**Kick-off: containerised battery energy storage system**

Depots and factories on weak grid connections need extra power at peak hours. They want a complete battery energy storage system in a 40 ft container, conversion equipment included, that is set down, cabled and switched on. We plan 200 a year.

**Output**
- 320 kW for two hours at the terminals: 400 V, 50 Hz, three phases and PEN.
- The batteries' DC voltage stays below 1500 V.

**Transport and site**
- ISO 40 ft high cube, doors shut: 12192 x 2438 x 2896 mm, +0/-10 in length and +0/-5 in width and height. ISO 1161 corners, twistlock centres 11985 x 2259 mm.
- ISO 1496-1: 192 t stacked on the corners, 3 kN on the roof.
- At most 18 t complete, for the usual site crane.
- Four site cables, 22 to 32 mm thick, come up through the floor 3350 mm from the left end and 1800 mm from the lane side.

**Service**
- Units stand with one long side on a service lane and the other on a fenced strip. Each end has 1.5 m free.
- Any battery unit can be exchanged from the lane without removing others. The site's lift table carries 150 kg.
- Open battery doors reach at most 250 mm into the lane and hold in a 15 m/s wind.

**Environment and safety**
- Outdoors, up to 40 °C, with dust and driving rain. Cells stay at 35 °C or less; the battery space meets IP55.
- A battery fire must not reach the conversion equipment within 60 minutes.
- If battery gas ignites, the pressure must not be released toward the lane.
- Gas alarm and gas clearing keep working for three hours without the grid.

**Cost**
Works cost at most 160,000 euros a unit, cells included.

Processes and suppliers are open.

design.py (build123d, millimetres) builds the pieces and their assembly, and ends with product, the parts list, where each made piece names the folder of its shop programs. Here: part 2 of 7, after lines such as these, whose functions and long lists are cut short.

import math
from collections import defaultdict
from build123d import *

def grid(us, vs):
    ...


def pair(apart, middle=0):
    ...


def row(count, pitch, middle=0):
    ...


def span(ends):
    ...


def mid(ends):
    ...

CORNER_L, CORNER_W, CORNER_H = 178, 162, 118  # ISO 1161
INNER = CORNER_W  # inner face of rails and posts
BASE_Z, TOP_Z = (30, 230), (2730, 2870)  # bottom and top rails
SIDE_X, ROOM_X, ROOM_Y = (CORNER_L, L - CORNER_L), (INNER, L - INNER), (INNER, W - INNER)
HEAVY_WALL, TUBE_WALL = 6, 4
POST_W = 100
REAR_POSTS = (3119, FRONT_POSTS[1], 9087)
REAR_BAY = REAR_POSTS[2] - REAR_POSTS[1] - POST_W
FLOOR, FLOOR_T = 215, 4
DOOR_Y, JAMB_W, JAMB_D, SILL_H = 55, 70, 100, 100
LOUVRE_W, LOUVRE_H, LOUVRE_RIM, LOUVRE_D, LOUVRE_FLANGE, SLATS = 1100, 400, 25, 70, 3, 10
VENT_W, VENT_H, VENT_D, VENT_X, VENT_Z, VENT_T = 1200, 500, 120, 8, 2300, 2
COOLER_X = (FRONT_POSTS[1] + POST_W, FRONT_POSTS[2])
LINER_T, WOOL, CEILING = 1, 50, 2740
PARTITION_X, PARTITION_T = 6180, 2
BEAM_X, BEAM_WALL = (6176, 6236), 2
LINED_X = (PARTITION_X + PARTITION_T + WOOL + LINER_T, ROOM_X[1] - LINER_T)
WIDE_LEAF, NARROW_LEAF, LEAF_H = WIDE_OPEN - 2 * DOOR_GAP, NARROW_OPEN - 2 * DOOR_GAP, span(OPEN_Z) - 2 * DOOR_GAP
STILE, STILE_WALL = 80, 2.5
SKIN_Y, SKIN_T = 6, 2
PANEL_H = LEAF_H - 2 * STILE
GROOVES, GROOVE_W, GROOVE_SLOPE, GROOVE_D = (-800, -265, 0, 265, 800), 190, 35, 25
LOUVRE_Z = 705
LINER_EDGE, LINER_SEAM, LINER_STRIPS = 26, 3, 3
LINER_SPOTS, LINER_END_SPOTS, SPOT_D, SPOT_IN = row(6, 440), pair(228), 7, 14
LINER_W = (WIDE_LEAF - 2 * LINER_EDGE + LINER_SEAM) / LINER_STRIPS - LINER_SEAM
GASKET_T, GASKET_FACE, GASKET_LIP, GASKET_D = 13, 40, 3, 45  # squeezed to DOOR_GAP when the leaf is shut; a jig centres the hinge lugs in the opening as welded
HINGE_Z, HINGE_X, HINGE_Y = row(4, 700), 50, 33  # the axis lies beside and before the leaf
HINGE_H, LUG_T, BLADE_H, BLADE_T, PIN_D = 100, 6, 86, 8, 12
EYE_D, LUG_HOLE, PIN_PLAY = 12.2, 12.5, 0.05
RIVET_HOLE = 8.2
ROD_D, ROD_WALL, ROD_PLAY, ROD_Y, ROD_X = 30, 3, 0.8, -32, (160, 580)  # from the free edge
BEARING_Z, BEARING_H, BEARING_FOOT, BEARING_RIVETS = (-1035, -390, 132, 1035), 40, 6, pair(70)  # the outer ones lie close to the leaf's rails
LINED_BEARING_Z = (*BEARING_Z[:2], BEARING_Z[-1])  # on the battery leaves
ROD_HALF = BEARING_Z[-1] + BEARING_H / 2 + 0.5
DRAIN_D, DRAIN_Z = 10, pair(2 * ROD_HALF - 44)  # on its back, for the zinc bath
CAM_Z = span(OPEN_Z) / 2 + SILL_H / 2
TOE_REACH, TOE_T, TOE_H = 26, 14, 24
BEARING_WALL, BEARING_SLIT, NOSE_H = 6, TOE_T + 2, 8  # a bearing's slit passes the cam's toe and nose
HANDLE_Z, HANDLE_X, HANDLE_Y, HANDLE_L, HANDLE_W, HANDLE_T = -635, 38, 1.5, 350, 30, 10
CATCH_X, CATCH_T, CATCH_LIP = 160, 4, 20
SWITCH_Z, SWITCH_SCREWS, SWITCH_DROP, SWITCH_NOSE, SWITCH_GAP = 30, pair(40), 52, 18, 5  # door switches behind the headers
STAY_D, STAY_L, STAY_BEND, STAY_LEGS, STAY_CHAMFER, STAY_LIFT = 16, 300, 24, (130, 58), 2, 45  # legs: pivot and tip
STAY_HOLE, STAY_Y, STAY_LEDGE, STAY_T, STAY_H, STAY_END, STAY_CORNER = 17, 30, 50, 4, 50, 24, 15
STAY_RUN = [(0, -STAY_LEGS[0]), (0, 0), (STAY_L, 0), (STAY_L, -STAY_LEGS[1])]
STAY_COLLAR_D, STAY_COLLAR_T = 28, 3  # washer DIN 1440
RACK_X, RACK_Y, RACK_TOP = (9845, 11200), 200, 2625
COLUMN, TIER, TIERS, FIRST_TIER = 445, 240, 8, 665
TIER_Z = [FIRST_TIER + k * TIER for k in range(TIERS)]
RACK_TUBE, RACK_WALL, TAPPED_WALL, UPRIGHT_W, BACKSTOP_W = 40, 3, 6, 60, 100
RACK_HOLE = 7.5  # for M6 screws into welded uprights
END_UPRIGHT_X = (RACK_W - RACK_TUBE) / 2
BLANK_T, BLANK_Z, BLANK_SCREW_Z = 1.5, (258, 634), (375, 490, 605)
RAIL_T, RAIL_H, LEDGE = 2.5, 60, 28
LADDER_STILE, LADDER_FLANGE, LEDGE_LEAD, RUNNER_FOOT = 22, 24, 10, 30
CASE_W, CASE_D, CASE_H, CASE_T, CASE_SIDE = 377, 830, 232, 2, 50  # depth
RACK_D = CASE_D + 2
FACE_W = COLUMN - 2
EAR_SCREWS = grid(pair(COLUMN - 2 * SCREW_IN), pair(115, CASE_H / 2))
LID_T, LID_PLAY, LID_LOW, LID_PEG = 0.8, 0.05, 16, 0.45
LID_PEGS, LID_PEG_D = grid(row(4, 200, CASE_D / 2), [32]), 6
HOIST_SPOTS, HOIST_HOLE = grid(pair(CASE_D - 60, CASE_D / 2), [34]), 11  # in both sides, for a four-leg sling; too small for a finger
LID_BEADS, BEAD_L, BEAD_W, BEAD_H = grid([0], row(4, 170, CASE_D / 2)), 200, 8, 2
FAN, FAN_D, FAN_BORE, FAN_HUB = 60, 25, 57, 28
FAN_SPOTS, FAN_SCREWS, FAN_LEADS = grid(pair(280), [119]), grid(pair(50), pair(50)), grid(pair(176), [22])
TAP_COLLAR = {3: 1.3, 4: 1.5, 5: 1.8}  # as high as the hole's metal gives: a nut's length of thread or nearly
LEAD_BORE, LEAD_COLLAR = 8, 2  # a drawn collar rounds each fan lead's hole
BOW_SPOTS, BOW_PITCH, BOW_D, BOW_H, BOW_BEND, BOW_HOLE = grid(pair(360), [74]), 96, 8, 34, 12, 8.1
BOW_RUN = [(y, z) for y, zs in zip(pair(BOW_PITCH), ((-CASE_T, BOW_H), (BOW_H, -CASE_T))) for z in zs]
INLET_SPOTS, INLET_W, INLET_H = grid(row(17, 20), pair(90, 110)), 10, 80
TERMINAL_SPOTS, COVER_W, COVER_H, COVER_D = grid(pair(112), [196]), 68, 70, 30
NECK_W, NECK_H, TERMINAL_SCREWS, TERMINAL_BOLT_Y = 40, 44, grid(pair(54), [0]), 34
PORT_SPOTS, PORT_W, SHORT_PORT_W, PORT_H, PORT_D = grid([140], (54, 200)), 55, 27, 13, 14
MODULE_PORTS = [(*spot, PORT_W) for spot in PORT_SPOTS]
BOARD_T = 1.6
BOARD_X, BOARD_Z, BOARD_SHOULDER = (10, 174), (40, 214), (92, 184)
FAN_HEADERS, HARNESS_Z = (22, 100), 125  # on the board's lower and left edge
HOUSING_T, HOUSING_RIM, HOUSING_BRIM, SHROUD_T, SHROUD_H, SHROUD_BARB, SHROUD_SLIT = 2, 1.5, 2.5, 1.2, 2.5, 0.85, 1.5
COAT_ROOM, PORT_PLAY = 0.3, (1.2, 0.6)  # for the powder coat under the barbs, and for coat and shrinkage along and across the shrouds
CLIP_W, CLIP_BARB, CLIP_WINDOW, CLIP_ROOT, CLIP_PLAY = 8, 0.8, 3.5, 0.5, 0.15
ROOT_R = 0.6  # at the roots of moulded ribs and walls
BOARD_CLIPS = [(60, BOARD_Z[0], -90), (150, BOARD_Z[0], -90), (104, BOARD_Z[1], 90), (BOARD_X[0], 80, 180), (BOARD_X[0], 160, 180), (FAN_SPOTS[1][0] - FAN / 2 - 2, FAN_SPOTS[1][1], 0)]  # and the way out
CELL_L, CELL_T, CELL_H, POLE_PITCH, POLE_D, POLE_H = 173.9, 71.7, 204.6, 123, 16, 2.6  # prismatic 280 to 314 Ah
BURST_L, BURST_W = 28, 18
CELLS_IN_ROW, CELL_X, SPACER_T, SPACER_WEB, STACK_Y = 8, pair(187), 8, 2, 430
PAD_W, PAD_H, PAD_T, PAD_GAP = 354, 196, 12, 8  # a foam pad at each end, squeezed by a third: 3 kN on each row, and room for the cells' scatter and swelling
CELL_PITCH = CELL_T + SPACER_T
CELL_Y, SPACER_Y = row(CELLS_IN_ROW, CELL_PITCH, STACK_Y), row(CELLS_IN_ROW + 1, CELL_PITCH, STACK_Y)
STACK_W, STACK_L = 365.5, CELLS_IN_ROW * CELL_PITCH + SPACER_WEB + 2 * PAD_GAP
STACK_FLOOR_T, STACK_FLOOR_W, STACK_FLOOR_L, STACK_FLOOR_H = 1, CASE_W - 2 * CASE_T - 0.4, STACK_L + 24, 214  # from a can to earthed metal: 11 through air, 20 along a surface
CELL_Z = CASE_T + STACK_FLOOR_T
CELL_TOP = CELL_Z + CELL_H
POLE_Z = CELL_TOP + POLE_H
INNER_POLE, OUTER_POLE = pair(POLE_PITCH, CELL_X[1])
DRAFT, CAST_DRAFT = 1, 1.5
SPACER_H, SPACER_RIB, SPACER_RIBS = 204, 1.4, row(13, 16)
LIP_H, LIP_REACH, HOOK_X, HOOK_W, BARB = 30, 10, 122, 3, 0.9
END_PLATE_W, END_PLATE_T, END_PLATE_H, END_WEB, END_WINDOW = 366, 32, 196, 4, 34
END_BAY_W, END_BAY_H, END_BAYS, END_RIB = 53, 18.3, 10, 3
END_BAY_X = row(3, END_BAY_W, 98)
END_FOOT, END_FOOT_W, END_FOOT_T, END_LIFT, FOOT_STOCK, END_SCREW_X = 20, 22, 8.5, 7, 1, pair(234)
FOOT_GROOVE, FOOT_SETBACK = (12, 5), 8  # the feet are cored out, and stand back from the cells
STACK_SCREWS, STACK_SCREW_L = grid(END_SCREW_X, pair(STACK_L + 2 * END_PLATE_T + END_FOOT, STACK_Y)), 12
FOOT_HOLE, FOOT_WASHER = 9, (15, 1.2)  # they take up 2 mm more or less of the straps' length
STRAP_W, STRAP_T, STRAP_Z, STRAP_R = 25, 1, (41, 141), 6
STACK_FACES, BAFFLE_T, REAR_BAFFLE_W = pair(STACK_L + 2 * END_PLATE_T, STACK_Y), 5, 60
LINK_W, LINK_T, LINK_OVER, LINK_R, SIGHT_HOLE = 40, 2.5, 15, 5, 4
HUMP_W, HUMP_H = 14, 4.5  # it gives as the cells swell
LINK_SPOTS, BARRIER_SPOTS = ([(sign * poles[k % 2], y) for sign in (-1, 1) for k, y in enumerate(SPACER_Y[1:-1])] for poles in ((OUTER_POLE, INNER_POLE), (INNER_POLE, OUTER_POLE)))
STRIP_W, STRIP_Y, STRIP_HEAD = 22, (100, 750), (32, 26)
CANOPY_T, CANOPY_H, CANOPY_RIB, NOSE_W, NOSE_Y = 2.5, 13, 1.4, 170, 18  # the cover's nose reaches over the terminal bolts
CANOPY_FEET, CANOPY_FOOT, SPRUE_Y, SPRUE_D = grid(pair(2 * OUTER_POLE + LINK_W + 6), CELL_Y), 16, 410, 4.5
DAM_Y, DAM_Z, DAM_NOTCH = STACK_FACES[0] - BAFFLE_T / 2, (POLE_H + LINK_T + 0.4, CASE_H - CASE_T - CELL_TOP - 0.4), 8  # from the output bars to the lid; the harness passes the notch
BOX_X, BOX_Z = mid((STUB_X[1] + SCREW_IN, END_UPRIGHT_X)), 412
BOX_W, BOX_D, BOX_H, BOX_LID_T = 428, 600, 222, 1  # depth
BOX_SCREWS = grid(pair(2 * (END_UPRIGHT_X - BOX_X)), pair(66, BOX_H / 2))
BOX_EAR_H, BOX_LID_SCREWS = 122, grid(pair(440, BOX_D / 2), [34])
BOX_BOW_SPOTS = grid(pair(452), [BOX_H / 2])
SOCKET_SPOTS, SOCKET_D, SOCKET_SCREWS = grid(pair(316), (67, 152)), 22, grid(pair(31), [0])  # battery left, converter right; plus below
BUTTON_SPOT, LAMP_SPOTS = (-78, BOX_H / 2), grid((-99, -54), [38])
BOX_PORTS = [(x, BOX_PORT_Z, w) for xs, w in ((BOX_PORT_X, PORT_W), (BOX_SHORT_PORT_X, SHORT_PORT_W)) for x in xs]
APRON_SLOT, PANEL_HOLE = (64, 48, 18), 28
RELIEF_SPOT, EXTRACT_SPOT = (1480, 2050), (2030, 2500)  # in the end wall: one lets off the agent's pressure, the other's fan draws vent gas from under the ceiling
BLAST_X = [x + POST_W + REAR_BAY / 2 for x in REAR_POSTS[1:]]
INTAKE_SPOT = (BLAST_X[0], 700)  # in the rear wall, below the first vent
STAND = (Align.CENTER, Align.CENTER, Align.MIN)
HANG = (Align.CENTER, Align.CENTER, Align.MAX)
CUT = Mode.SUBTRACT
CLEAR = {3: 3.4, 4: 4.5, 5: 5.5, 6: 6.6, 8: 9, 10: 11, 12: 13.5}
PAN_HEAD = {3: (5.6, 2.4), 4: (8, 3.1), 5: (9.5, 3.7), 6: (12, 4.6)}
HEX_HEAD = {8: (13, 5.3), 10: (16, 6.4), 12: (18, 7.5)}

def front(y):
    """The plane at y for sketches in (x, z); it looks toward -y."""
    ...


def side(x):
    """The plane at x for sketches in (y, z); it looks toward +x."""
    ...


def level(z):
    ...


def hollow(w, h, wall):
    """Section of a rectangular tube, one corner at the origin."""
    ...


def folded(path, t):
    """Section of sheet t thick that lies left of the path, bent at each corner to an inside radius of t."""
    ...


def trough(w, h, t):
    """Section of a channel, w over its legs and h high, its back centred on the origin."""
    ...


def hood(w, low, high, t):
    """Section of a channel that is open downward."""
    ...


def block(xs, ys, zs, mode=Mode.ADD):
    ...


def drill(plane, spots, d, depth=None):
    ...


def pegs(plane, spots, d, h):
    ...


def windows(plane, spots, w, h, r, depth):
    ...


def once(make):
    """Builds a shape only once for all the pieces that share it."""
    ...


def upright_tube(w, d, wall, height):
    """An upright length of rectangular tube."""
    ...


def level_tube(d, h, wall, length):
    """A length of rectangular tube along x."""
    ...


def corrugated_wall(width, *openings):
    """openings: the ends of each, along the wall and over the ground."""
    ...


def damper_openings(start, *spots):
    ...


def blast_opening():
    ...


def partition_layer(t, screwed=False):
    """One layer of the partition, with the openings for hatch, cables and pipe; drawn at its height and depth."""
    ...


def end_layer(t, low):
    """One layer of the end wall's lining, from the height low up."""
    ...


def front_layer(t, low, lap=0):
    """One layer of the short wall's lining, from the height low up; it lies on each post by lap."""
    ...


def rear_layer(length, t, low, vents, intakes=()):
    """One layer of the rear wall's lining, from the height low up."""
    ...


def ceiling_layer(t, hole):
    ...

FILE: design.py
def make_equipment_rear_wall():
    return corrugated_wall(REAR_POSTS[0] - CORNER_L)


def make_battery_rear_wall():
    return corrugated_wall(REAR_BAY, blast_opening())


def make_intake_rear_wall():
    return corrugated_wall(REAR_BAY, blast_opening(), *damper_openings(REAR_POSTS[1] + POST_W, INTAKE_SPOT))


def make_end_wall():
    return corrugated_wall(span(ROOM_Y), *damper_openings(INNER, RELIEF_SPOT, EXTRACT_SPOT))


def make_vented_end_wall():
    return corrugated_wall(span(ROOM_Y), (pair(VENT_W, span(ROOM_Y) / 2), pair(VENT_H, VENT_Z)))


def make_cooler_lintel():
    return level_tube(JAMB_D, SILL_H, TUBE_WALL, span(COOLER_X))


def make_roof_beam():
    return level_tube(span(BEAM_X), TOP_Z[1] - CEILING - 10, BEAM_WALL, span(ROOM_Y))


def make_end_liner():
    return end_layer(LINER_T, FLOOR)


def make_front_liner():
    return front_layer(LINER_T, FLOOR, POST_W / 2)


def make_rear_liner():
    return rear_layer(span(LINED_X), LINER_T, FLOOR, [x - LINED_X[0] for x in BLAST_X], [INTAKE_SPOT[0] - LINED_X[0]])


def make_ceiling_liner():
    return ceiling_layer(LINER_T, 3)


def make_partition():
    return partition_layer(PARTITION_T, screwed=True)


def make_partition_liner():
    return partition_layer(LINER_T)


# ---------------------------------------------------------------- Doors


def rod_places(width, hand):
    """x of a leaf's lock rods, from the middle of the leaf."""
    return [hand * (width / 2 - x) for x in ROD_X if x < width / 2]


def door_skin(width, hand, bearings=BEARING_Z, louvre=False):
    folds = [(y, z + dz) for z in GROOVES[:-1 if louvre else None]
             for y, dz in ((0, -GROOVE_W / 2), (GROOVE_D, GROOVE_SLOPE - GROOVE_W / 2), (GROOVE_D, GROOVE_W / 2 - GROOVE_SLOPE), (0, GROOVE_W / 2))]
    with BuildPart() as skin:
        extrude(side(0) * folded([(0, PANEL_H / 2), *reversed(folds), (0, -PANEL_H / 2)], SKIN_T), width / 2 - STILE, both=True)
        drill(front(0), [(x + dx, z) for x in rod_places(width, hand) for dx, z in grid(BEARING_RIVETS, bearings)], RIVET_HOLE)
        if louvre:
            windows(front(0), [(0, LOUVRE_Z)], LOUVRE_W + 2, LOUVRE_H + 2, 2, SKIN_T)
    return skin.part


def door_liner(edge):
    high = LEAF_H - 2 * LINER_EDGE
    with BuildPart() as liner:
        block(pair(LINER_W), (0, LINER_T), pair(high))
        drill(front(0), grid(LINER_END_SPOTS, pair(high - 2 * SPOT_IN)), SPOT_D)
        if edge:
            drill(front(0), grid([SPOT_IN - LINER_W / 2], LINER_SPOTS), SPOT_D)
    return liner.part


def make_door_gasket(width, free_edge=GASKET_T):
    """L-section frame round the leaf, tapered to lead in, and notched for the hinge blades on its -x side."""
    with BuildPart() as gasket:
        for y, share in ((-GASKET_LIP, 1), (GASKET_D - GASKET_T, 1), (GASKET_D, 0.5)):
            with BuildSketch(front(y)):
                with Locations((share * (free_edge - GASKET_T) / 2, 0)):
                    Rectangle(width + share * (GASKET_T + free_edge), LEAF_H + 2 * share * GASKET_T)
        loft(ruled=True)
        block(pair(width), (0, GASKET_D), pair(LEAF_H), CUT)
        block(pair(width - 2 * GASKET_FACE), (-GASKET_LIP, 0), pair(LEAF_H - 2 * GASKET_FACE), CUT)
        for z in HINGE_Z:
            block((-width, 0), (-GASKET_LIP, 0), pair(BLADE_H + 4, z), CUT)
    return gasket.part


def make_hinge_blade():
    """The eye is on the z axis; the neck is cranked so that the leaf folds back past its post."""
    back, tip = HINGE_Y - BLADE_T, HINGE_X + STILE - 8
    with BuildPart() as blade:
        with BuildSketch() as outline:
            Polygon((0, 0), (12, 0), (12, back), (tip, back), (tip, HINGE_Y), (0, HINGE_Y), align=None)
            fillet(outline.vertices().sort_by_distance((12, back, 0))[0], 6)
            fillet(outline.vertices().sort_by_distance((0, HINGE_Y, 0))[0], 14)
            Circle(14)
            fillet([v for v in outline.vertices() if v.Y > 1 and abs(Vector(v).length - 14) < 0.01], 1)
            Circle(EYE_D / 2, mode=CUT)
        extrude(amount=BLADE_H / 2, both=True)
    return blade.part


def make_hinge_lug():
    with BuildPart() as lug:
        path = [(20, HINGE_H / 2), (-28, HINGE_H / 2), (-28, -HINGE_H / 2), (20, -HINGE_H / 2)]
        extrude(front(HINGE_Y) * folded(path, LUG_T), HINGE_Y + 18)
        Hole(LUG_HOLE / 2)
    return lug.part


def make_hinge_pin():
    with BuildPart() as pin:
        Cylinder((PIN_D - PIN_PLAY) / 2, HINGE_H + 4, align=HANG)
        chamfer(pin.edges().sort_by(Axis.Z)[0], 1)
        Cylinder(8, 4, align=STAND)
    return pin.part


def make_lock_rod():
    with BuildPart() as rod:
        Cylinder(ROD_D / 2, 2 * ROD_HALF)
        Hole(ROD_D / 2 - ROD_WALL)
        drill(front(ROD_D / 2), grid([0], DRAIN_Z), DRAIN_D, ROD_D / 2)
    return rod.part


def make_lock_cam():
    """It is butt welded to the rod's end at z = 0 and dressed flush. The toe points along +x when locked; the nose under it runs on the outer bearing."""
    toe = CAM_Z - ROD_HALF
    with BuildPart() as cam:
        with BuildSketch(Plane.XZ) as section:
            spigot = ROD_D / 2 - ROD_WALL - 0.5
            Polygon((0, -15), (spigot, -15), (spigot, 0), (ROD_D / 2, 0), (ROD_D / 2, 12), (14, 20), (12, toe - 45), (9, toe - 25), (9, toe + TOE_H / 2), (0, toe + TOE_H / 2), align=None)
            fillet(section.vertices().sort_by_distance((spigot, 0, 0))[0], 0.5)
        revolve(axis=Axis.Z)
        for z, reach, high in ((toe, TOE_REACH, TOE_H), (NOSE_H / 2, ROD_D / 2 + BEARING_WALL, NOSE_H)):
            with BuildSketch(level(z)):
                with Locations(((reach - TOE_T / 2) / 2, 0)):
                    SlotOverall(reach + TOE_T / 2, TOE_T)
            extrude(amount=high / 2, both=True)
        fillet(cam.edges().sort_by_distance((ROD_D / 2, 0, NOSE_H))[:2], 0.5)
    return cam.part


def make_keeper():
    """About the rod's axis: a hook over the cam's toe on +x, a guide horn on -x."""
    seat, hook = -ROD_Y, -TOE_T / 2
    with BuildPart() as keeper:
        block(pair(100), (seat - 5, seat), pair(44))
        fillet(keeper.edges().filter_by(Axis.Y), 8)
        with BuildSketch() as horns:
            Polygon((TOE_REACH + 2, seat - 1), (TOE_REACH + 2, hook), (12, hook), (12, hook - 7), (20, hook - 12), (40, hook - 12), (42, seat - 1), align=None)
            Polygon((-36, seat - 1), (-32, -12), (-22, -12), (-12, 6), (-12, seat - 1), align=None)
            fillet([v for v in horns.vertices() if v.Y < 10], 2)
        extrude(amount=TOE_H / 2, both=True)
        back = keeper.faces().filter_by(Axis.Y).sort_by(Axis.Y)[-2]
        fillet([edge for root in back.inner_wires() for edge in root.edges()], 2)
    return keeper.part


def make_rod_bearing():
    """It slides onto the finished, galvanised rod. Once it is riveted, its slit lies on the handle's side, where the cam's nose never comes."""
    seat = SKIN_Y - ROD_Y
    with BuildPart() as bearing:
        with BuildSketch() as outline:
            Circle(ROD_D / 2 + BEARING_WALL)
            with Locations((0, seat)):
                Rectangle(12, seat, align=(Align.CENTER, Align.MAX))
                Rectangle(span(BEARING_RIVETS) + 32, BEARING_FOOT, align=(Align.CENTER, Align.MAX))
            fillet([v for v in outline.vertices() if abs(abs(v.X) - 6) < 0.01], 3)
            Circle((ROD_D + ROD_PLAY) / 2, mode=CUT)
            Rectangle(ROD_D, BEARING_SLIT, align=(Align.MAX, Align.CENTER), mode=CUT)
        extrude(amount=BEARING_H / 2, both=True)
        drill(front(seat), [(x, 0) for x in BEARING_RIVETS], RIVET_HOLE)
    return bearing.part


def make_handle_hub():
    """A lug on the rod, drawn about the handle's pivot."""
    with BuildPart() as hub:
        with BuildSketch(front(0)):
            Circle(HANDLE_W / 2)
            Rectangle(HANDLE_X - ROD_D / 2, HANDLE_W, align=(Align.MIN, Align.CENTER))
            Circle(RIVET_HOLE / 2, mode=CUT)
        extrude(amount=HANDLE_T / 2, both=True)
    return hub.part


def make_lock_handle():
    with BuildPart() as handle:
        with BuildSketch(front(0)):
            with Locations((HANDLE_W / 4 - HANDLE_L / 2, 0)):
                SlotOverall(HANDLE_L + HANDLE_W / 2, HANDLE_W)
            Circle(4.15, mode=CUT)
        extrude(amount=HANDLE_T)
    return handle.part


def make_handle_catch():
    """The handle drops in behind the lip and lies on z = 0."""
    reach = SKIN_Y - ROD_Y - HANDLE_Y + 1.5 * HANDLE_T + 2 * CATCH_T + 1
    with BuildPart() as catch:
        extrude(side(0) * folded([(-reach, CATCH_LIP), (-reach, -CATCH_T), (0, -CATCH_T), (0, 90)], CATCH_T), 25, both=True)
        drill(level(0), [(0, -24)], 11, CATCH_T)  # a padlock's shackle passes here and round the handle
    return catch.part


def make_door_stay():
    """It turns on its long leg, the z axis; its tip drops into the eye or, parked, into the bracket"""
    with BuildPart() as stay:
        with BuildLine(Plane.XZ):
            FilletPolyline(*STAY_RUN, radius=STAY_BEND)
        with BuildSketch(level(-STAY_LEGS[0])):
            Circle(STAY_D / 2)
        sweep()
        chamfer([edge for end in stay.faces().filter_by(GeomType.PLANE) for edge in end.edges()], STAY_CHAMFER)
    return stay.part


def make_stay_collar():
    """Welded on under the bracket, it keeps the stay captive. Its top is z = 0."""
    with BuildPart() as collar:
        Cylinder(STAY_COLLAR_D / 2, STAY_COLLAR_T, align=HANG)
        Hole(STAY_D / 2)
    return collar.part


def make_stay_bracket():
    """A channel with its back on y = 0 and its top on z = 0"""
    with BuildPart() as bracket:
        path = [(-STAY_LEDGE, -STAY_H), (0, -STAY_H), (0, 0), (-STAY_LEDGE, 0)]
        extrude(side(0) * folded(path, STAY_T), STAY_L / 2 + STAY_END, both=True)
        fillet(bracket.edges().filter_by(Axis.Z).group_by(Axis.Y)[0], STAY_CORNER)
        drill(level(0), grid(pair(STAY_L), [-STAY_Y]), STAY_HOLE)
    return bracket.part


def make_stay_eye():
    """An angle with its back on y = 0 and its top on z = 0"""
    with BuildPart() as eye:
        extrude(side(0) * folded([(0, -STAY_H), (0, 0), (-STAY_LEDGE, 0)], STAY_T), STAY_END, both=True)
        fillet(eye.edges().filter_by(Axis.Z).group_by(Axis.Y)[0], STAY_CORNER)
        drill(level(0), [(0, -STAY_Y)], STAY_HOLE)
    return eye.part


def make_door_switch():
    """Inductive switch, drawn with its two screws, simplified. Its nose reaches under the header and senses the shut leaf's steel."""
    with BuildPart() as switch:
        block(pair(60), (-SWITCH_DROP - SWITCH_NOSE, 10), (0, 16))
        fillet(switch.edges().filter_by(Axis.Z), 3)
        pegs(level(0), [(0, -SWITCH_DROP)], SWITCH_NOSE, STILE + SWITCH_GAP - JAMB_D)
        pegs(level(0), [(x, 0) for x in SWITCH_SCREWS], 4, -6)
        pegs(level(16), [(x, 0) for x in SWITCH_SCREWS], *PAN_HEAD[4])
    return switch.part


def make_door_stile():
    return upright_tube(STILE, STILE, STILE_WALL, LEAF_H)


def make_wide_door_rail():
    return level_tube(STILE, STILE, STILE_WALL, WIDE_LEAF - 2 * STILE)


def make_narrow_door_rail():
    return level_tube(STILE, STILE, STILE_WALL, NARROW_LEAF - 2 * STILE)


def make_left_door_skin():
    return door_skin(WIDE_LEAF, 1, LINED_BEARING_Z)


def make_right_door_skin():
    return door_skin(WIDE_LEAF, -1, LINED_BEARING_Z)


def make_louvred_door_skin():
    return door_skin(WIDE_LEAF, 1, louvre=True)


def make_narrow_door_skin():
    return door_skin(NARROW_LEAF, -1)


def make_door_edge_liner():
    return door_liner(True)


def make_door_middle_liner():
    return door_liner(False)


# ---------------------------------------------------------------- Racks


def tapped_upright(width, heights, screw_z):
    """Rack tube between two heights, tapped M6 in its face."""
    with BuildPart() as upright:
        extrude(Pos(-width / 2, 0) * hollow(width, RACK_TUBE, TAPPED_WALL), span(heights))
        drill(front(0), grid(set(pair(width - RACK_TUBE)), [z - heights[0] for z in screw_z]), 6, TAPPED_WALL + 1)
    return upright.part


def make_rail_ladder():
    """One side of a column, drawn at its height; the stiles' flanges lie on the uprights. Each rung is an angle rail with a lead-in: it carries and guides a module,
    and holds down the tail of the one below while that is drawn onto the lift table. The top rung does only the latter."""
    half, root = (RACK_D - RACK_TUBE) / 2, 2 * RAIL_T
    clear, gap, rungs = half - LADDER_STILE, TIER - RAIL_H, [*TIER_Z, TIER_Z[-1] + TIER]
    with BuildPart() as ladder:
        extrude(level(FIRST_TIER + root) * folded([(-LADDER_FLANGE, -half), (0, -half), (0, half), (-LADDER_FLANGE, half)], RAIL_T), RACK_TOP - FIRST_TIER - root)
        windows(side(0), [(0, z + root - gap / 2) for z in rungs[1:]], 2 * clear, gap, RAIL_T, 2 * RAIL_T)
        for z in rungs:
            extrude(front(0) * folded([(LEDGE, z), (0, z), (0, z + root)], RAIL_T), clear - root, both=True)
        fillet(ladder.edges().filter_by(Axis.Z).group_by(Axis.X)[-1], LEDGE_LEAD)
    return ladder.part


def make_box_runner():
    """A hat section on the floor: the box slides on its top, and the cables pass under it"""
    half, top = BOX_W / 2, BOX_Z - FLOOR
    with BuildPart() as runner:
        path = [(half + RUNNER_FOOT, RAIL_T), (half, RAIL_T), (half, top), (-half, top), (-half, RAIL_T), (-half - RUNNER_FOOT, RAIL_T)]
        extrude(front(0) * folded(path, RAIL_T), (BOX_D - RACK_TUBE) / 2 - 5, both=True)
    return runner.part


def lower_panel(screw_x, top, screw_z, holes=(), slots=()):
    """Flat panel of the bottom tier, drawn at its place on the rack's face."""
    with BuildPart() as panel:
        block((screw_x[0] - 9, screw_x[1] + 9), (-BLANK_T, 0), (BLANK_Z[0], top))
        fillet(panel.edges().filter_by(Axis.Y), 2)
        drill(front(0), grid(screw_x, screw_z), RACK_HOLE)
        if holes:
            drill(front(0), holes, PANEL_HOLE)
        if slots:
            windows(front(0), slots, *APRON_SLOT, 2 * BLANK_T)
    return panel.part


def make_grommet(opening, wall, t=BLANK_T):
    """Rubber ring whose groove takes the edge of an opening in sheet t thick"""
    rim, bore = offset(opening, 2.5), offset(opening, -wall)
    with BuildPart() as grommet:
        extrude(opening, t / 2, both=True)
        extrude(level(t / 2) * rim, 2.5)
        fillet(grommet.edges().group_by(Axis.Z)[-1], 2)
        mirror(about=Plane.XY)
        extrude(bore, 5, both=True, mode=CUT)
    return grommet.part


# ---------------------------------------------------------------- Battery module


def drawer(w, d, h, face_w, ear_h):
    """Folded tray: a front with two ears, a back, and low sides for the lid."""
    t = CASE_T
    extrude(side(0) * folded([(-t, h), (-t, 0), (d, 0), (d, h - t)], t), w / 2 - 2.5 * t, both=True)
    extrude(front(d - 2.5 * t) * trough(w, CASE_SIDE, t), d - 4 * t)
    with BuildSketch() as face:
        with Locations((0, min(h / 2 + 3, h - ear_h / 2))):
            RectangleRounded(face_w, ear_h, 3)
    extrude(front(0) * face.sketch, t)


def tapped_collars(plane, spots, d, way=1):
    """Threads in collars that are drawn out of a drawer's inner face."""
    pegs(plane, spots, d + CASE_T, way * TAP_COLLAR[d])
    drill(plane, spots, d, 3)


def port_windows(ports):
    for x, z, w in ports:
        windows(front(0), [(x, z)], w + PORT_PLAY[0], PORT_H + PORT_PLAY[1], 0, 3)


def bow_holes(spots):
    return [(x, leg) for x, z in spots for leg in pair(BOW_PITCH, z)]


def make_bow_handle():
    """Its legs pass through a drawer's front and are TIG welded from behind"""
    with BuildPart() as handle:
        with BuildLine(side(0)):
            FilletPolyline(*BOW_RUN, radius=BOW_BEND)
        with BuildSketch(level(-CASE_T)):
            with Locations((0, -BOW_PITCH / 2)):
                Circle(BOW_D / 2)
        sweep()
    return handle.part


def make_module_tray():
    with BuildPart() as tray:
        drawer(CASE_W, CASE_D, CASE_H, FACE_W, CASE_H - 2.5 * CASE_T)
        drill(front(0), FAN_SPOTS, FAN_BORE, 3)
        pegs(front(0), FAN_LEADS, LEAD_BORE + CASE_T, -LEAD_COLLAR)
        drill(front(0), FAN_LEADS, LEAD_BORE, 3)
        tapped_collars(front(0), [(x + u, z + v) for x, z in FAN_SPOTS for u, v in FAN_SCREWS], 4, -1)
        windows(front(0), TERMINAL_SPOTS, NECK_W + 0.5, NECK_H + 0.5, 4, 3)
        tapped_collars(front(0), [(x + u, z + v) for x, z in TERMINAL_SPOTS for u, v in TERMINAL_SCREWS], 4, -1)
        port_windows(MODULE_PORTS)
        windows(front(CASE_D), INLET_SPOTS, INLET_W, INLET_H, 2, 3)
        tapped_collars(level(CASE_T), STACK_SCREWS, 5)
        drill(front(0), EAR_SCREWS, RACK_HOLE, 3)
        drill(front(0), bow_holes(BOW_SPOTS), BOW_HOLE, 3)
        drill(side(0), LID_PEGS, LID_PEG_D + 0.2)
        drill(side(0), HOIST_SPOTS, HOIST_HOLE)
    return tray.part


def make_module_lid():
    """Half-sheared pegs inside its skirts snap into the tray's sides, and beads stiffen its top"""
    inside, top = CASE_W / 2 + LID_PLAY, CASE_H - CASE_T + LID_T
    with BuildPart() as bead:
        with BuildSketch():
            RectangleRounded(BEAD_L + 2 * BEAD_H, BEAD_W + 2 * BEAD_H, 2 * BEAD_H)
        extrude(amount=-BEAD_H, taper=45)
    with BuildPart() as lid:
        extrude(front(CASE_D) * hood(2 * (inside + LID_T), LID_LOW, top, LID_T), CASE_D - 0.5)
        drill(side(0), HOIST_SPOTS, HOIST_HOLE + 5)
        for sign in (-1, 1):
            pegs(side(sign * inside), LID_PEGS, LID_PEG_D, -sign * LID_PEG)
            drill(side(sign * (inside + LID_T)), LID_PEGS, LID_PEG_D, LID_PEG)
        for z, mode in ((top - LID_T, Mode.ADD), (top, CUT)):
            with Locations(*[(x, y, z) for x, y in LID_BEADS]):
                add(bead.part, mode=mode)
    return lid.part


def make_module_fan():
    """Frame, finger guard, rotor and four screws as one solid"""
    with BuildPart() as fan:
        with BuildSketch():
            RectangleRounded(FAN, FAN, 6)
            Circle(FAN_BORE / 2 - 1, mode=CUT)
            Circle(FAN_HUB / 2)
        extrude(amount=FAN_D)
        with Locations(*[Rot(0, 0, 72 * k) * Pos(20.5, 0, FAN_D / 2) * Rot(50, 0, 0) for k in range(5)]):
            Box(16, 22, 1.2)
        with BuildSketch(level(FAN_D)):
            Circle(21.5)
            Circle(20, mode=CUT)
            for turn in (-45, 45):
                Rectangle(FAN_BORE, 3, rotation=turn)
        extrude(amount=-2)
        pegs(level(FAN_D), FAN_SCREWS, 7, 2.5)
        pegs(level(0), FAN_SCREWS, 4, -5)
    return fan.part


@once
def make_module_terminal():
    """Feed-through with its cover and two screws as one solid, simplified; the inner tongue is tapped M8."""
    tongue = POLE_Z - TERMINAL_SPOTS[0][1]
    with BuildPart() as terminal:
        with BuildSketch():
            RectangleRounded(COVER_W, COVER_H, 26)
        extrude(amount=COVER_D)
        chamfer(terminal.edges().group_by(Axis.Z)[-1], 4)
        with BuildSketch():
            RectangleRounded(NECK_W, NECK_H, 4)
        extrude(amount=-14)
        block(pair(28), (tongue - 18, tongue), (-TERMINAL_BOLT_Y - 14, -14))
        drill(front(tongue), [(0, -TERMINAL_BOLT_Y - CASE_T)], 8, 16)
        pegs(level(0), TERMINAL_SCREWS, 4, -5)
    return terminal.part


def clip_places(clips):
    return [Location((x, y, 0), turn) for x, y, turn in clips]


def roots(part, plane):
    """The hollow corners where ribs and walls rise from a web's face, which lies in the plane and looks along its normal."""
    def height(shape):
        return plane.to_local_coords(shape.center()).Z

    rising = {edge for face in part.faces() if height(face) > 0.01 for edge in face.edges()}
    return [edge for face in part.faces().filter_by(plane) if abs(height(face)) < 0.01 for edge in face.edges() if edge in rising]


def clip_room(reach, deepest):
    """The drafted room of a clip and its window, from the web's front."""
    with BuildPart() as room:
        with BuildSketch(level(-CASE_T)):
            with Locations((reach, 0)):
                Rectangle(CLIP_WINDOW + reach, CLIP_W, align=(Align.MAX, Align.CENTER))
        extrude(amount=deepest + CASE_T, taper=DRAFT)
    return room.part


def board_housing(outline, ports, clips, plugs, necks=()):
    """Insulates a board from a drawer's front (z = 0 to -2) and carries it. Its shrouds, round the board's ports, snap into the front; its clips hold the board on its rim.
    ports: x, y and width of each; plugs: where the rim is open for an inner plug, and how wide; necks: the terminals that pass it."""
    floor, back = -CASE_T - HOUSING_T, -PORT_D - BOARD_T - CLIP_PLAY
    brim, room = offset(outline, HOUSING_BRIM), offset(outline, -HOUSING_RIM)
    tip = back - 2.5
    flanks, window = clip_room(CLIP_WINDOW, tip), clip_room(CLIP_ROOT + CLIP_PLAY, back)
    with BuildPart() as clip:
        with BuildSketch(front(0)):
            Polygon((CLIP_ROOT, -CASE_T), (CLIP_PLAY, back), (-CLIP_BARB, back), (-CLIP_BARB, back - 0.5), (0.5, tip), (1.5, tip), (2.2, -CASE_T), align=None)
        extrude(amount=CLIP_W, both=True)
        add(flanks, mode=Mode.INTERSECT)
    with BuildPart() as housing:
        extrude(level(floor) * outline, -PORT_D - floor, taper=DRAFT)
        extrude(level(floor) * room, -PORT_D - floor, taper=-DRAFT, mode=CUT)
        extrude(level(floor) * brim, HOUSING_T)
        fillet(roots(housing, -level(floor)), ROOT_R)
        with BuildSketch(level(floor)):
            for x, y, w in [*plugs, *((x, y, CLIP_W + 4) for x, y, _ in clips)]:
                with Locations((x, y)):
                    Rectangle(w, w)
        extrude(amount=-PORT_D, taper=-DRAFT, mode=CUT)
        with Locations(*clip_places(clips)):
            add(window, mode=CUT)
            add(clip.part)
        for x, y, w in ports:
            with BuildSketch(level(-CASE_T)):
                with Locations((x, y)):
                    Rectangle(w, PORT_H)
            extrude(amount=CASE_T + SHROUD_H, taper=DRAFT)
            with BuildSketch(side(x)):
                half = [(PORT_H / 2 + SHROUD_BARB, COAT_ROOM), (PORT_H / 2 + SHROUD_BARB, COAT_ROOM + 0.5), (PORT_H / 2 - 0.2, SHROUD_H)]
                Polygon(*[(y + v, z) for v, z in half], *[(y - v, z) for v, z in reversed(half)], align=None)
            extrude(amount=w / 8, both=True)
            with BuildSketch(level(floor)):
                with Locations((x, y)):
                    Rectangle(w - 2 * SHROUD_T, PORT_H - 2 * SHROUD_T)
            extrude(amount=SHROUD_H - floor, taper=-DRAFT, mode=CUT)
            windows(level(mid((floor, -CASE_T))), grid([x], pair(PORT_H + SHROUD_SLIT, y)), w - 6, SHROUD_SLIT, 0, HOUSING_T / 2)  # the long walls spring in
        if necks:
            windows(level(0), necks, NECK_W + 2, NECK_H + 2, 4, 2 * PORT_D)
    return housing.part


def monitor_outline():
    """The bay leaves the fan's air free; the shoulder bears on the minus terminal's neck."""
    fan_x, fan_z = FAN_SPOTS[1]
    bay_x, (bay_low, bay_high) = fan_x - FAN / 2 - 2, pair(FAN + 4, fan_z)
    (left, right), (low, high), (neck, shoulder) = BOARD_X, BOARD_Z, BOARD_SHOULDER
    with BuildSketch() as outline:
        Polygon((left, low), (right, low), (right, bay_low), (bay_x, bay_low), (bay_x, bay_high), (right, bay_high), (right, high), (neck, high), (neck, shoulder), (left, shoulder), align=None)
        fillet(outline.vertices(), 2)
    return outline.sketch


def make_monitoring_board():
    """16-cell monitor, drawn at its place behind the front."""
    with BuildPart() as board:
        extrude(monitor_outline(), BOARD_T)
    return board.part


def make_monitor_housing():
    plugs = [(BOARD_X[0], HARNESS_Z, 28), *((x, BOARD_Z[0], 10) for x in FAN_HEADERS)]
    return board_housing(monitor_outline(), MODULE_PORTS, BOARD_CLIPS, plugs, TERMINAL_SPOTS[1:])


def make_sensing_board():
    """Carries the taps' fuses and four thermistors, and roofs the air duct between the rows."""
    head_w, head_l = STRIP_HEAD
    with BuildPart() as board:
        with BuildSketch() as outline:
            with Locations((0, STRIP_Y[0])):
                Rectangle(STRIP_W, span(STRIP_Y), align=(Align.CENTER, Align.MIN))
                Rectangle(head_w, head_l, align=(Align.CENTER, Align.MIN))
            fillet(outline.vertices(), 2)
        extrude(amount=BOARD_T)
    return board.part


def make_cell():
    with BuildPart() as cell:
        Box(CELL_L, CELL_T, CELL_H, align=STAND)
        pegs(level(CELL_H), grid(pair(POLE_PITCH), [0]), POLE_D, POLE_H)
        block(pair(BURST_L), pair(BURST_W), (CELL_H - 1, CELL_H), CUT)  # burst vent
    return cell.part


@once
def make_end_spacer():
    """Its ribs leave level air passages, 3 wide, from the sides of the case to the duct between the rows. Lips hold the cells' corners, hooks the cover.
    At an end of the stack its +y side is flat, for the pad."""
    duct, catch = span(CELL_X) - CELL_L, CELL_H + CANOPY_H + CANOPY_T
    with BuildPart() as spacer:
        with BuildSketch(front(0)):
            Rectangle(STACK_W, SPACER_H, align=(Align.CENTER, Align.MIN))
            Polygon((HOOK_X - HOOK_W, SPACER_H), (HOOK_X, SPACER_H), (HOOK_X, catch), (HOOK_X + BARB, catch), (HOOK_X + BARB, catch + 0.8),
                    (HOOK_X - 1, catch + 3.5), (HOOK_X - HOOK_W, catch + 3.5), align=None)
            mirror(about=Plane.YZ)
            with Locations(*grid([0], row(3, 64, SPACER_H / 2))):
                RectangleRounded(duct, 58, 2, mode=CUT)
        extrude(amount=SPACER_WEB / 2, both=True)
        with BuildSketch(front(-SPACER_WEB / 2)):
            with Locations(*grid(CELL_X, [SPACER_H / 2 + z for z in SPACER_RIBS])):
                Rectangle(CELL_L - 6, SPACER_RIB)
        extrude(amount=(SPACER_T - SPACER_WEB) / 2, taper=2 * DRAFT)
        fillet(roots(spacer, front(-SPACER_WEB / 2)), ROOT_R)
        with BuildSketch(front(-SPACER_WEB / 2)):
            with Locations(*grid(pair(STACK_W - SPACER_WEB), pair(SPACER_H - LIP_H, SPACER_H / 2))):
                Rectangle(SPACER_WEB, LIP_H)
        extrude(amount=LIP_REACH, taper=DRAFT)
    return spacer.part


def make_cell_spacer():
    """Between cells, both sides are ribbed."""
    half = make_end_spacer()
    with BuildPart() as spacer:
        add(half)
        mirror(about=Plane.XZ)
    return spacer.part


def make_pressure_pad():
    """Drawn at its free thickness."""
    with BuildPart() as pad:
        with BuildSketch():
            RectangleRounded(PAD_W, PAD_H, 6)
            RectangleRounded(END_WINDOW, PAD_H - 2 * PAD_T, 6, mode=CUT)
        extrude(amount=PAD_T)
    return pad.part


def canopy_outline():
    with BuildSketch() as outline:
        with Locations((0, STACK_Y)):
            Rectangle(END_PLATE_W, STACK_L + 8)
        with Locations((0, NOSE_Y)):
            Rectangle(NOSE_W, STACK_Y, align=(Align.CENTER, Align.MIN))
        fillet(outline.vertices(), 6)
    return outline.sketch


def make_stack_cover():
    """It stands on the cells at z = 0. Chimneys lead vent gas past the links, barriers part the links, and the spacers' hooks catch in its slots.
    Cold air spills between its feet to the sides of the stack; a dam across its nose shuts the front baffle's notch."""
    vents, flue, top = grid(CELL_X, CELL_Y), (BURST_L + 4, BURST_W + 4, 5), CANOPY_H + CANOPY_T
    with BuildPart() as chimney:
        with BuildSketch(level(CANOPY_H)):
            RectangleRounded(flue[0] + 2 * CANOPY_RIB, flue[1] + 2 * CANOPY_RIB, flue[2] + CANOPY_RIB)
        extrude(amount=-CANOPY_H, taper=DRAFT)
        with BuildSketch(level(CANOPY_H)):
            RectangleRounded(*flue)
        extrude(amount=-CANOPY_H, taper=-DRAFT, mode=CUT)
    with BuildPart() as cover:
        extrude(level(CANOPY_H) * canopy_outline(), CANOPY_T)
        with BuildSketch(level(CANOPY_H)):
            with Locations(*vents):
                RectangleRounded(*flue)
        extrude(amount=CANOPY_T, taper=DRAFT, mode=CUT)
        windows(level(CANOPY_H), grid(pair(2 * HOOK_X - HOOK_W - 1), SPACER_Y), HOOK_W + 1.2, SPACER_WEB + 1.2, 0, CANOPY_T)
        with Locations(*vents):
            add(chimney.part)
        with BuildSketch(level(CANOPY_H)):
            with Locations(*BARRIER_SPOTS):
                Rectangle(LINK_W - 2, CANOPY_RIB)
            with Locations(*CANOPY_FEET):
                Rectangle(CANOPY_RIB, CANOPY_FOOT)
        extrude(amount=-CANOPY_H, taper=DRAFT)
        with BuildSketch(level(CANOPY_H)):
            with Locations((0, DAM_Y)):
                Rectangle(NOSE_W - 2, CANOPY_RIB)
                Rectangle(DAM_NOTCH, CANOPY_RIB, mode=CUT)
        extrude(amount=DAM_Z[0] - CANOPY_H, taper=DRAFT)
        fillet(roots(cover, -level(CANOPY_H)), ROOT_R)
        with BuildSketch(level(top)):
            with Locations((0, DAM_Y)):
                Rectangle(NOSE_W - 2, CANOPY_RIB)
        extrude(amount=DAM_Z[1] - top, taper=DRAFT)
        fillet(roots(cover, level(top)), ROOT_R)
        with BuildSketch(level(top)):
            with Locations((0, SPRUE_Y)):
                Circle(SPRUE_D / 2)
        extrude(amount=DAM_Z[1] - top, taper=DRAFT)  # the sprue's stub stays, and props the lid
    return cover.part

def make_stack_floor():
    """An insulating trough between the cells and the case. Its ends reach under the end plates, notched for their feet."""
    with BuildPart() as floor:
        extrude(front(0) * trough(STACK_FLOOR_W, STACK_FLOOR_H, STACK_FLOOR_T), STACK_FLOOR_L / 2, both=True)
        windows(level(0), grid(END_SCREW_X, pair(STACK_FLOOR_L)), END_FOOT_W + 3, STACK_FLOOR_L - STACK_L - 2 * FOOT_SETBACK + 3, 2, 2 * STACK_FLOOR_T)
    return floor.part


def end_bay(w, depth):
    """A drafted pocket in an end plate's back."""
    with BuildPart() as bay:
        with BuildSketch(front(-END_PLATE_T)):
            RectangleRounded(w - END_RIB, END_BAY_H - END_RIB, 2)
        extrude(amount=-depth, taper=CAST_DRAFT)
        if depth < END_PLATE_T:
            fillet(bay.edges().group_by(Axis.Y)[-1], 1)
    return bay.part


def make_end_plate(as_cast=False):
    """Ribbed die casting. Its face presses the pad at y = 0, and its feet are screwed to the tray. All eleven ribs run through the air window, where hooks lift the stack:
    39 MPa there at 3 kN a row, 131 at the 10 kN of aged cells."""
    high, middle, toe = END_PLATE_H - END_LIFT, mid((END_LIFT, END_PLATE_H)), -END_PLATE_T - END_FOOT
    heights, pocket, slot = row(END_BAYS, END_BAY_H, middle), end_bay(END_BAY_W, END_PLATE_T - END_WEB), end_bay(END_WINDOW, END_PLATE_T)
    with BuildPart() as plate:
        with BuildSketch(front(0)):
            with Locations((0, middle)):
                Rectangle(END_PLATE_W, high)
        extrude(amount=END_PLATE_T, taper=CAST_DRAFT)
        fillet([edge for edge in plate.edges().group_by(Axis.Y)[0] if abs(edge.center().X) > 1], STRAP_R)
        with Locations(*[(sign * x, 0, z) for sign in (-1, 1) for x, z in grid(END_BAY_X, heights)]):
            add(pocket, mode=CUT)
        with Locations(*[(0, 0, z) for z in heights]):
            add(slot, mode=CUT)
        with BuildSketch(front(0)):
            with Locations(*grid(END_SCREW_X, [END_FOOT_T / 2])):
                Rectangle(END_FOOT_W, END_FOOT_T + 2 * FOOT_STOCK)
        extrude(amount=-toe, taper=DRAFT)
        with BuildSketch(front(0)):
            with Locations(*grid(END_SCREW_X, [0])):
                RectangleRounded(FOOT_GROOVE[0], 2 * FOOT_GROOVE[1], 1)
        extrude(amount=-toe, taper=-DRAFT / 2, mode=CUT)
        block(pair(END_PLATE_W), (-FOOT_SETBACK, 0), (-FOOT_STOCK, END_LIFT), CUT)
        if not as_cast:
            block(pair(END_PLATE_W), (toe, 0), (-FOOT_STOCK, 0), CUT)
            block(pair(END_PLATE_W), (toe, -END_PLATE_T), (END_FOOT_T, END_FOOT_T + FOOT_STOCK), CUT)
            drill(level(0), grid(END_SCREW_X, [toe + END_FOOT / 2]), FOOT_HOLE, END_FOOT_T + 1)
    return plate.part


def make_stack_strap():
    """It is slipped on while a press squeezes the pads 2 further, bears on the end plates' rounded edges and clears the cells."""
    length = STACK_L + 2 * END_PLATE_T
    with BuildPart() as strap:
        with BuildSketch():
            RectangleRounded(END_PLATE_W + 2 * STRAP_T, length + 2 * STRAP_T, STRAP_R + 0.5 + STRAP_T)
            RectangleRounded(END_PLATE_W, length, STRAP_R + 0.5, mode=CUT)
        extrude(amount=STRAP_W)
    return strap.part


def baffle_outline():
    """It fills the case from side to side and up to the lid, but for a notch round the output bars and the cover's nose."""
    with BuildSketch() as outline:
        for w, low in ((CASE_W - 2 * CASE_T - 0.5, CASE_T), (CASE_W - 0.5, CASE_SIDE + 1)):
            with Locations((0, low)):
                Rectangle(w, CASE_H - CASE_T - 0.2 - low, align=(Align.CENTER, Align.MIN))
        corners = outline.vertices().group_by(Axis.Y)
        fillet(corners[0] + corners[-1], 3)
        with Locations((0, POLE_Z)):
            Rectangle(NOSE_W + 0.5, CASE_H, align=(Align.CENTER, Align.MIN), mode=CUT)
    return outline.sketch


def make_front_baffle():
    """Foam on the front end plate, drawn at its height. It leaves the fans no other air than that from the duct between the rows."""
    with BuildPart() as baffle:
        extrude(baffle_outline(), BAFFLE_T)
        windows(level(0), [(0, CASE_T + mid((END_LIFT, END_PLATE_H)))], END_WINDOW, END_BAYS * END_BAY_H - END_RIB, 4, BAFFLE_T)
        windows(level(0), grid(END_SCREW_X, [CASE_T]), END_FOOT_W + 1, 2 * END_FOOT_T + 4, 0, BAFFLE_T)
    return baffle.part


def make_rear_baffle():
    """Foam over the rear end plate's window: the cold air must pass between the cells."""
    with BuildPart() as baffle:
        with BuildSketch():
            RectangleRounded(REAR_BAFFLE_W, END_PLATE_H - END_LIFT, 3)
        extrude(amount=BAFFLE_T)
    return baffle.part


def make_cell_link():
    """The welder's camera finds the poles through its holes."""
    end, crest = CELL_PITCH / 2 + LINK_OVER, HUMP_W / 2
    with BuildPart() as link:
        path = [(-end, 0), (-crest - HUMP_H, 0), (-crest, HUMP_H), (crest, HUMP_H), (crest + HUMP_H, 0), (end, 0)]
        extrude(side(0) * folded(path, LINK_T), LINK_W / 2, both=True)
        fillet([edge for edge in link.edges().filter_by(Axis.Z) if abs(edge.center().Y) > end - 1], LINK_R)
        drill(level(0), grid([0], pair(CELL_PITCH)), SIGHT_HOLE)
    return link.part


def make_bridge_link():
    with BuildPart() as link:
        with BuildSketch():
            RectangleRounded(LINK_W, 2 * (INNER_POLE + LINK_OVER), LINK_R)
        extrude(amount=LINK_T)
        drill(level(0), grid([0], pair(2 * INNER_POLE)), SIGHT_HOLE)
    return link.part


def output_run(sign=1):
    return (sign * INNER_POLE, CELL_Y[0]), (sign * TERMINAL_SPOTS[1][0], TERMINAL_BOLT_Y)


def make_output_bar():
    """From the first cell's pole at the origin, along y to the terminal."""
    length = math.dist(*output_run())
    with BuildPart() as bar:
        with BuildSketch():
            with Locations((0, length / 2)):
                RectangleRounded(LINK_W, length + 2 * LINK_OVER, 2 * LINK_R)
        extrude(amount=LINK_T)
        drill(level(0), [(0, 0)], SIGHT_HOLE)
        drill(level(0), [(0, length)], CLEAR[8])
    return bar.part


def output_place(sign):
    pole, bolt = output_run(sign)
    return Location((*pole, POLE_Z), math.degrees(math.atan2(pole[0] - bolt[0], bolt[1] - pole[1])))


def make_cell_stack():
    """Cells, floor, spacers, pads, end plates, straps, front baffle, links, sensing board, cover and screws as one solid"""
    ends, face, head = pair(STACK_L + END_PLATE_T, STACK_Y), STACK_FACES[0], CASE_T + END_FOOT_T + FOOT_WASHER[1]
    bolts = [output_run(sign)[1] for sign in (-1, 1)]
    with BuildPart() as stack:
        extrude(front(STACK_Y) * Pos(0, CASE_T) * trough(STACK_FLOOR_W, STACK_FLOOR_H, STACK_FLOOR_T), STACK_FLOOR_L / 2, both=True)
        with Locations(*[(0, y, CELL_Z + SPACER_H / 2) for y in pair(STACK_L - PAD_GAP, STACK_Y)]):
            Box(PAD_W, PAD_GAP, PAD_H)
        with Locations(*[(0, y, CELL_Z) for y in SPACER_Y]):
            Box(STACK_W, SPACER_WEB, SPACER_H, align=STAND)
        with Locations(*[(x, y, CELL_Z) for x, y in grid(CELL_X, CELL_Y)]):
            Box(CELL_L, CELL_T, CELL_H, align=STAND)
        with Locations(*[(0, y, CASE_T) for y in ends]):
            Box(END_PLATE_W, END_PLATE_T, END_PLATE_H, align=STAND)
        with Locations(*[(x, y, CASE_T) for x, y in STACK_SCREWS]):
            Box(END_FOOT_W, END_FOOT, END_FOOT_T, align=STAND)
        extrude(front(face) * baffle_outline(), BAFFLE_T)
        block(pair(span(CELL_X) - CELL_L), (0, STACK_Y + STACK_L / 2), (CELL_Z + 10, END_PLATE_H - 6), CUT)  # air duct, shut at the back
        for z in STRAP_Z:
            with BuildSketch(level(z)):
                with Locations((0, STACK_Y)):
                    Rectangle(END_PLATE_W + 2 * STRAP_T, STACK_L + 2 * (END_PLATE_T + STRAP_T))
                    Rectangle(STACK_W, STACK_L + 2 * END_PLATE_T, mode=CUT)
            extrude(amount=STRAP_W)
        block(pair(STRIP_W), STRIP_Y, (CELL_TOP, CELL_TOP + BOARD_T))
        with BuildSketch(level(CELL_TOP)):
            with Locations(*LINK_SPOTS):
                Rectangle(LINK_W, CELL_PITCH + 2 * LINK_OVER)
            with Locations((0, CELL_Y[-1])):
                Rectangle(2 * (INNER_POLE + LINK_OVER), LINK_W)
            with Locations(*grid(pair(2 * INNER_POLE), CELL_Y[:1])):
                Rectangle(POLE_D, POLE_D)
        extrude(amount=POLE_H + LINK_T)
        with Locations(*map(output_place, (-1, 1))):
            with Locations((0, -LINK_OVER)):
                Box(LINK_W, math.dist(*output_run()) + 2 * LINK_OVER, LINK_T, align=(Align.CENTER, Align.MIN, Align.MIN))
        extrude(level(CELL_TOP + CANOPY_H) * canopy_outline(), CANOPY_T)
        windows(level(CELL_TOP + CANOPY_H), grid(CELL_X, CELL_Y), BURST_L + 4, BURST_W + 4, 0, CANOPY_T)
        with Locations(*[(x, y, CELL_TOP) for x, y in CANOPY_FEET]):
            Box(CANOPY_RIB, CANOPY_FOOT, CANOPY_H, align=STAND)
        block(pair(NOSE_W - 2), pair(CANOPY_RIB, DAM_Y), [CELL_TOP + z for z in DAM_Z])
        pegs(level(POLE_Z + LINK_T), bolts, *HEX_HEAD[8])
        pegs(level(POLE_Z + LINK_T), bolts, 8, -16)
        drill(level(CASE_T), STACK_SCREWS, FOOT_HOLE, END_FOOT_T)
        pegs(level(head), STACK_SCREWS, FOOT_WASHER[0], -FOOT_WASHER[1])
        pegs(level(head), STACK_SCREWS, *PAN_HEAD[5])
        pegs(level(head), STACK_SCREWS, 5, -STACK_SCREW_L)
    return stack.part


# ---------------------------------------------------------------- High-voltage box


def make_box_case():
    with BuildPart() as case:
        drawer(BOX_W, BOX_D, BOX_H, 2 * (END_UPRIGHT_X - BOX_X + 9), BOX_EAR_H)
        drill(front(0), BOX_SCREWS, RACK_HOLE, 3)
        drill(front(0), bow_holes(BOX_BOW_SPOTS), BOW_HOLE, 3)
        drill(front(0), SOCKET_SPOTS, SOCKET_D + 0.4, 3)
        tapped_collars(front(0), [(x + u, z + v) for x, z in SOCKET_SPOTS for u, v in SOCKET_SCREWS], 3, -1)
        drill(front(0), [BUTTON_SPOT, *LAMP_SPOTS], 16.2, 3)
        drill(front(0), [(0, BOX_H / 2)], 14, 3)
        port_windows(BOX_PORTS)
        windows(front(BOX_D), grid(row(9, 36), [150]), 6, 80, 0, 3)
        for sign in (-1, 1):
            tapped_collars(side(sign * (BOX_W / 2 - CASE_T)), BOX_LID_SCREWS, 4, -sign)
    return case.part


def make_box_lid():
    with BuildPart() as lid:
        extrude(front(BOX_D) * hood(BOX_W + 2 * BOX_LID_T, LID_LOW, BOX_H - CASE_T + BOX_LID_T, BOX_LID_T), BOX_D - 0.5)
        drill(side(0), BOX_LID_SCREWS, CLEAR[4])
    return lid.part
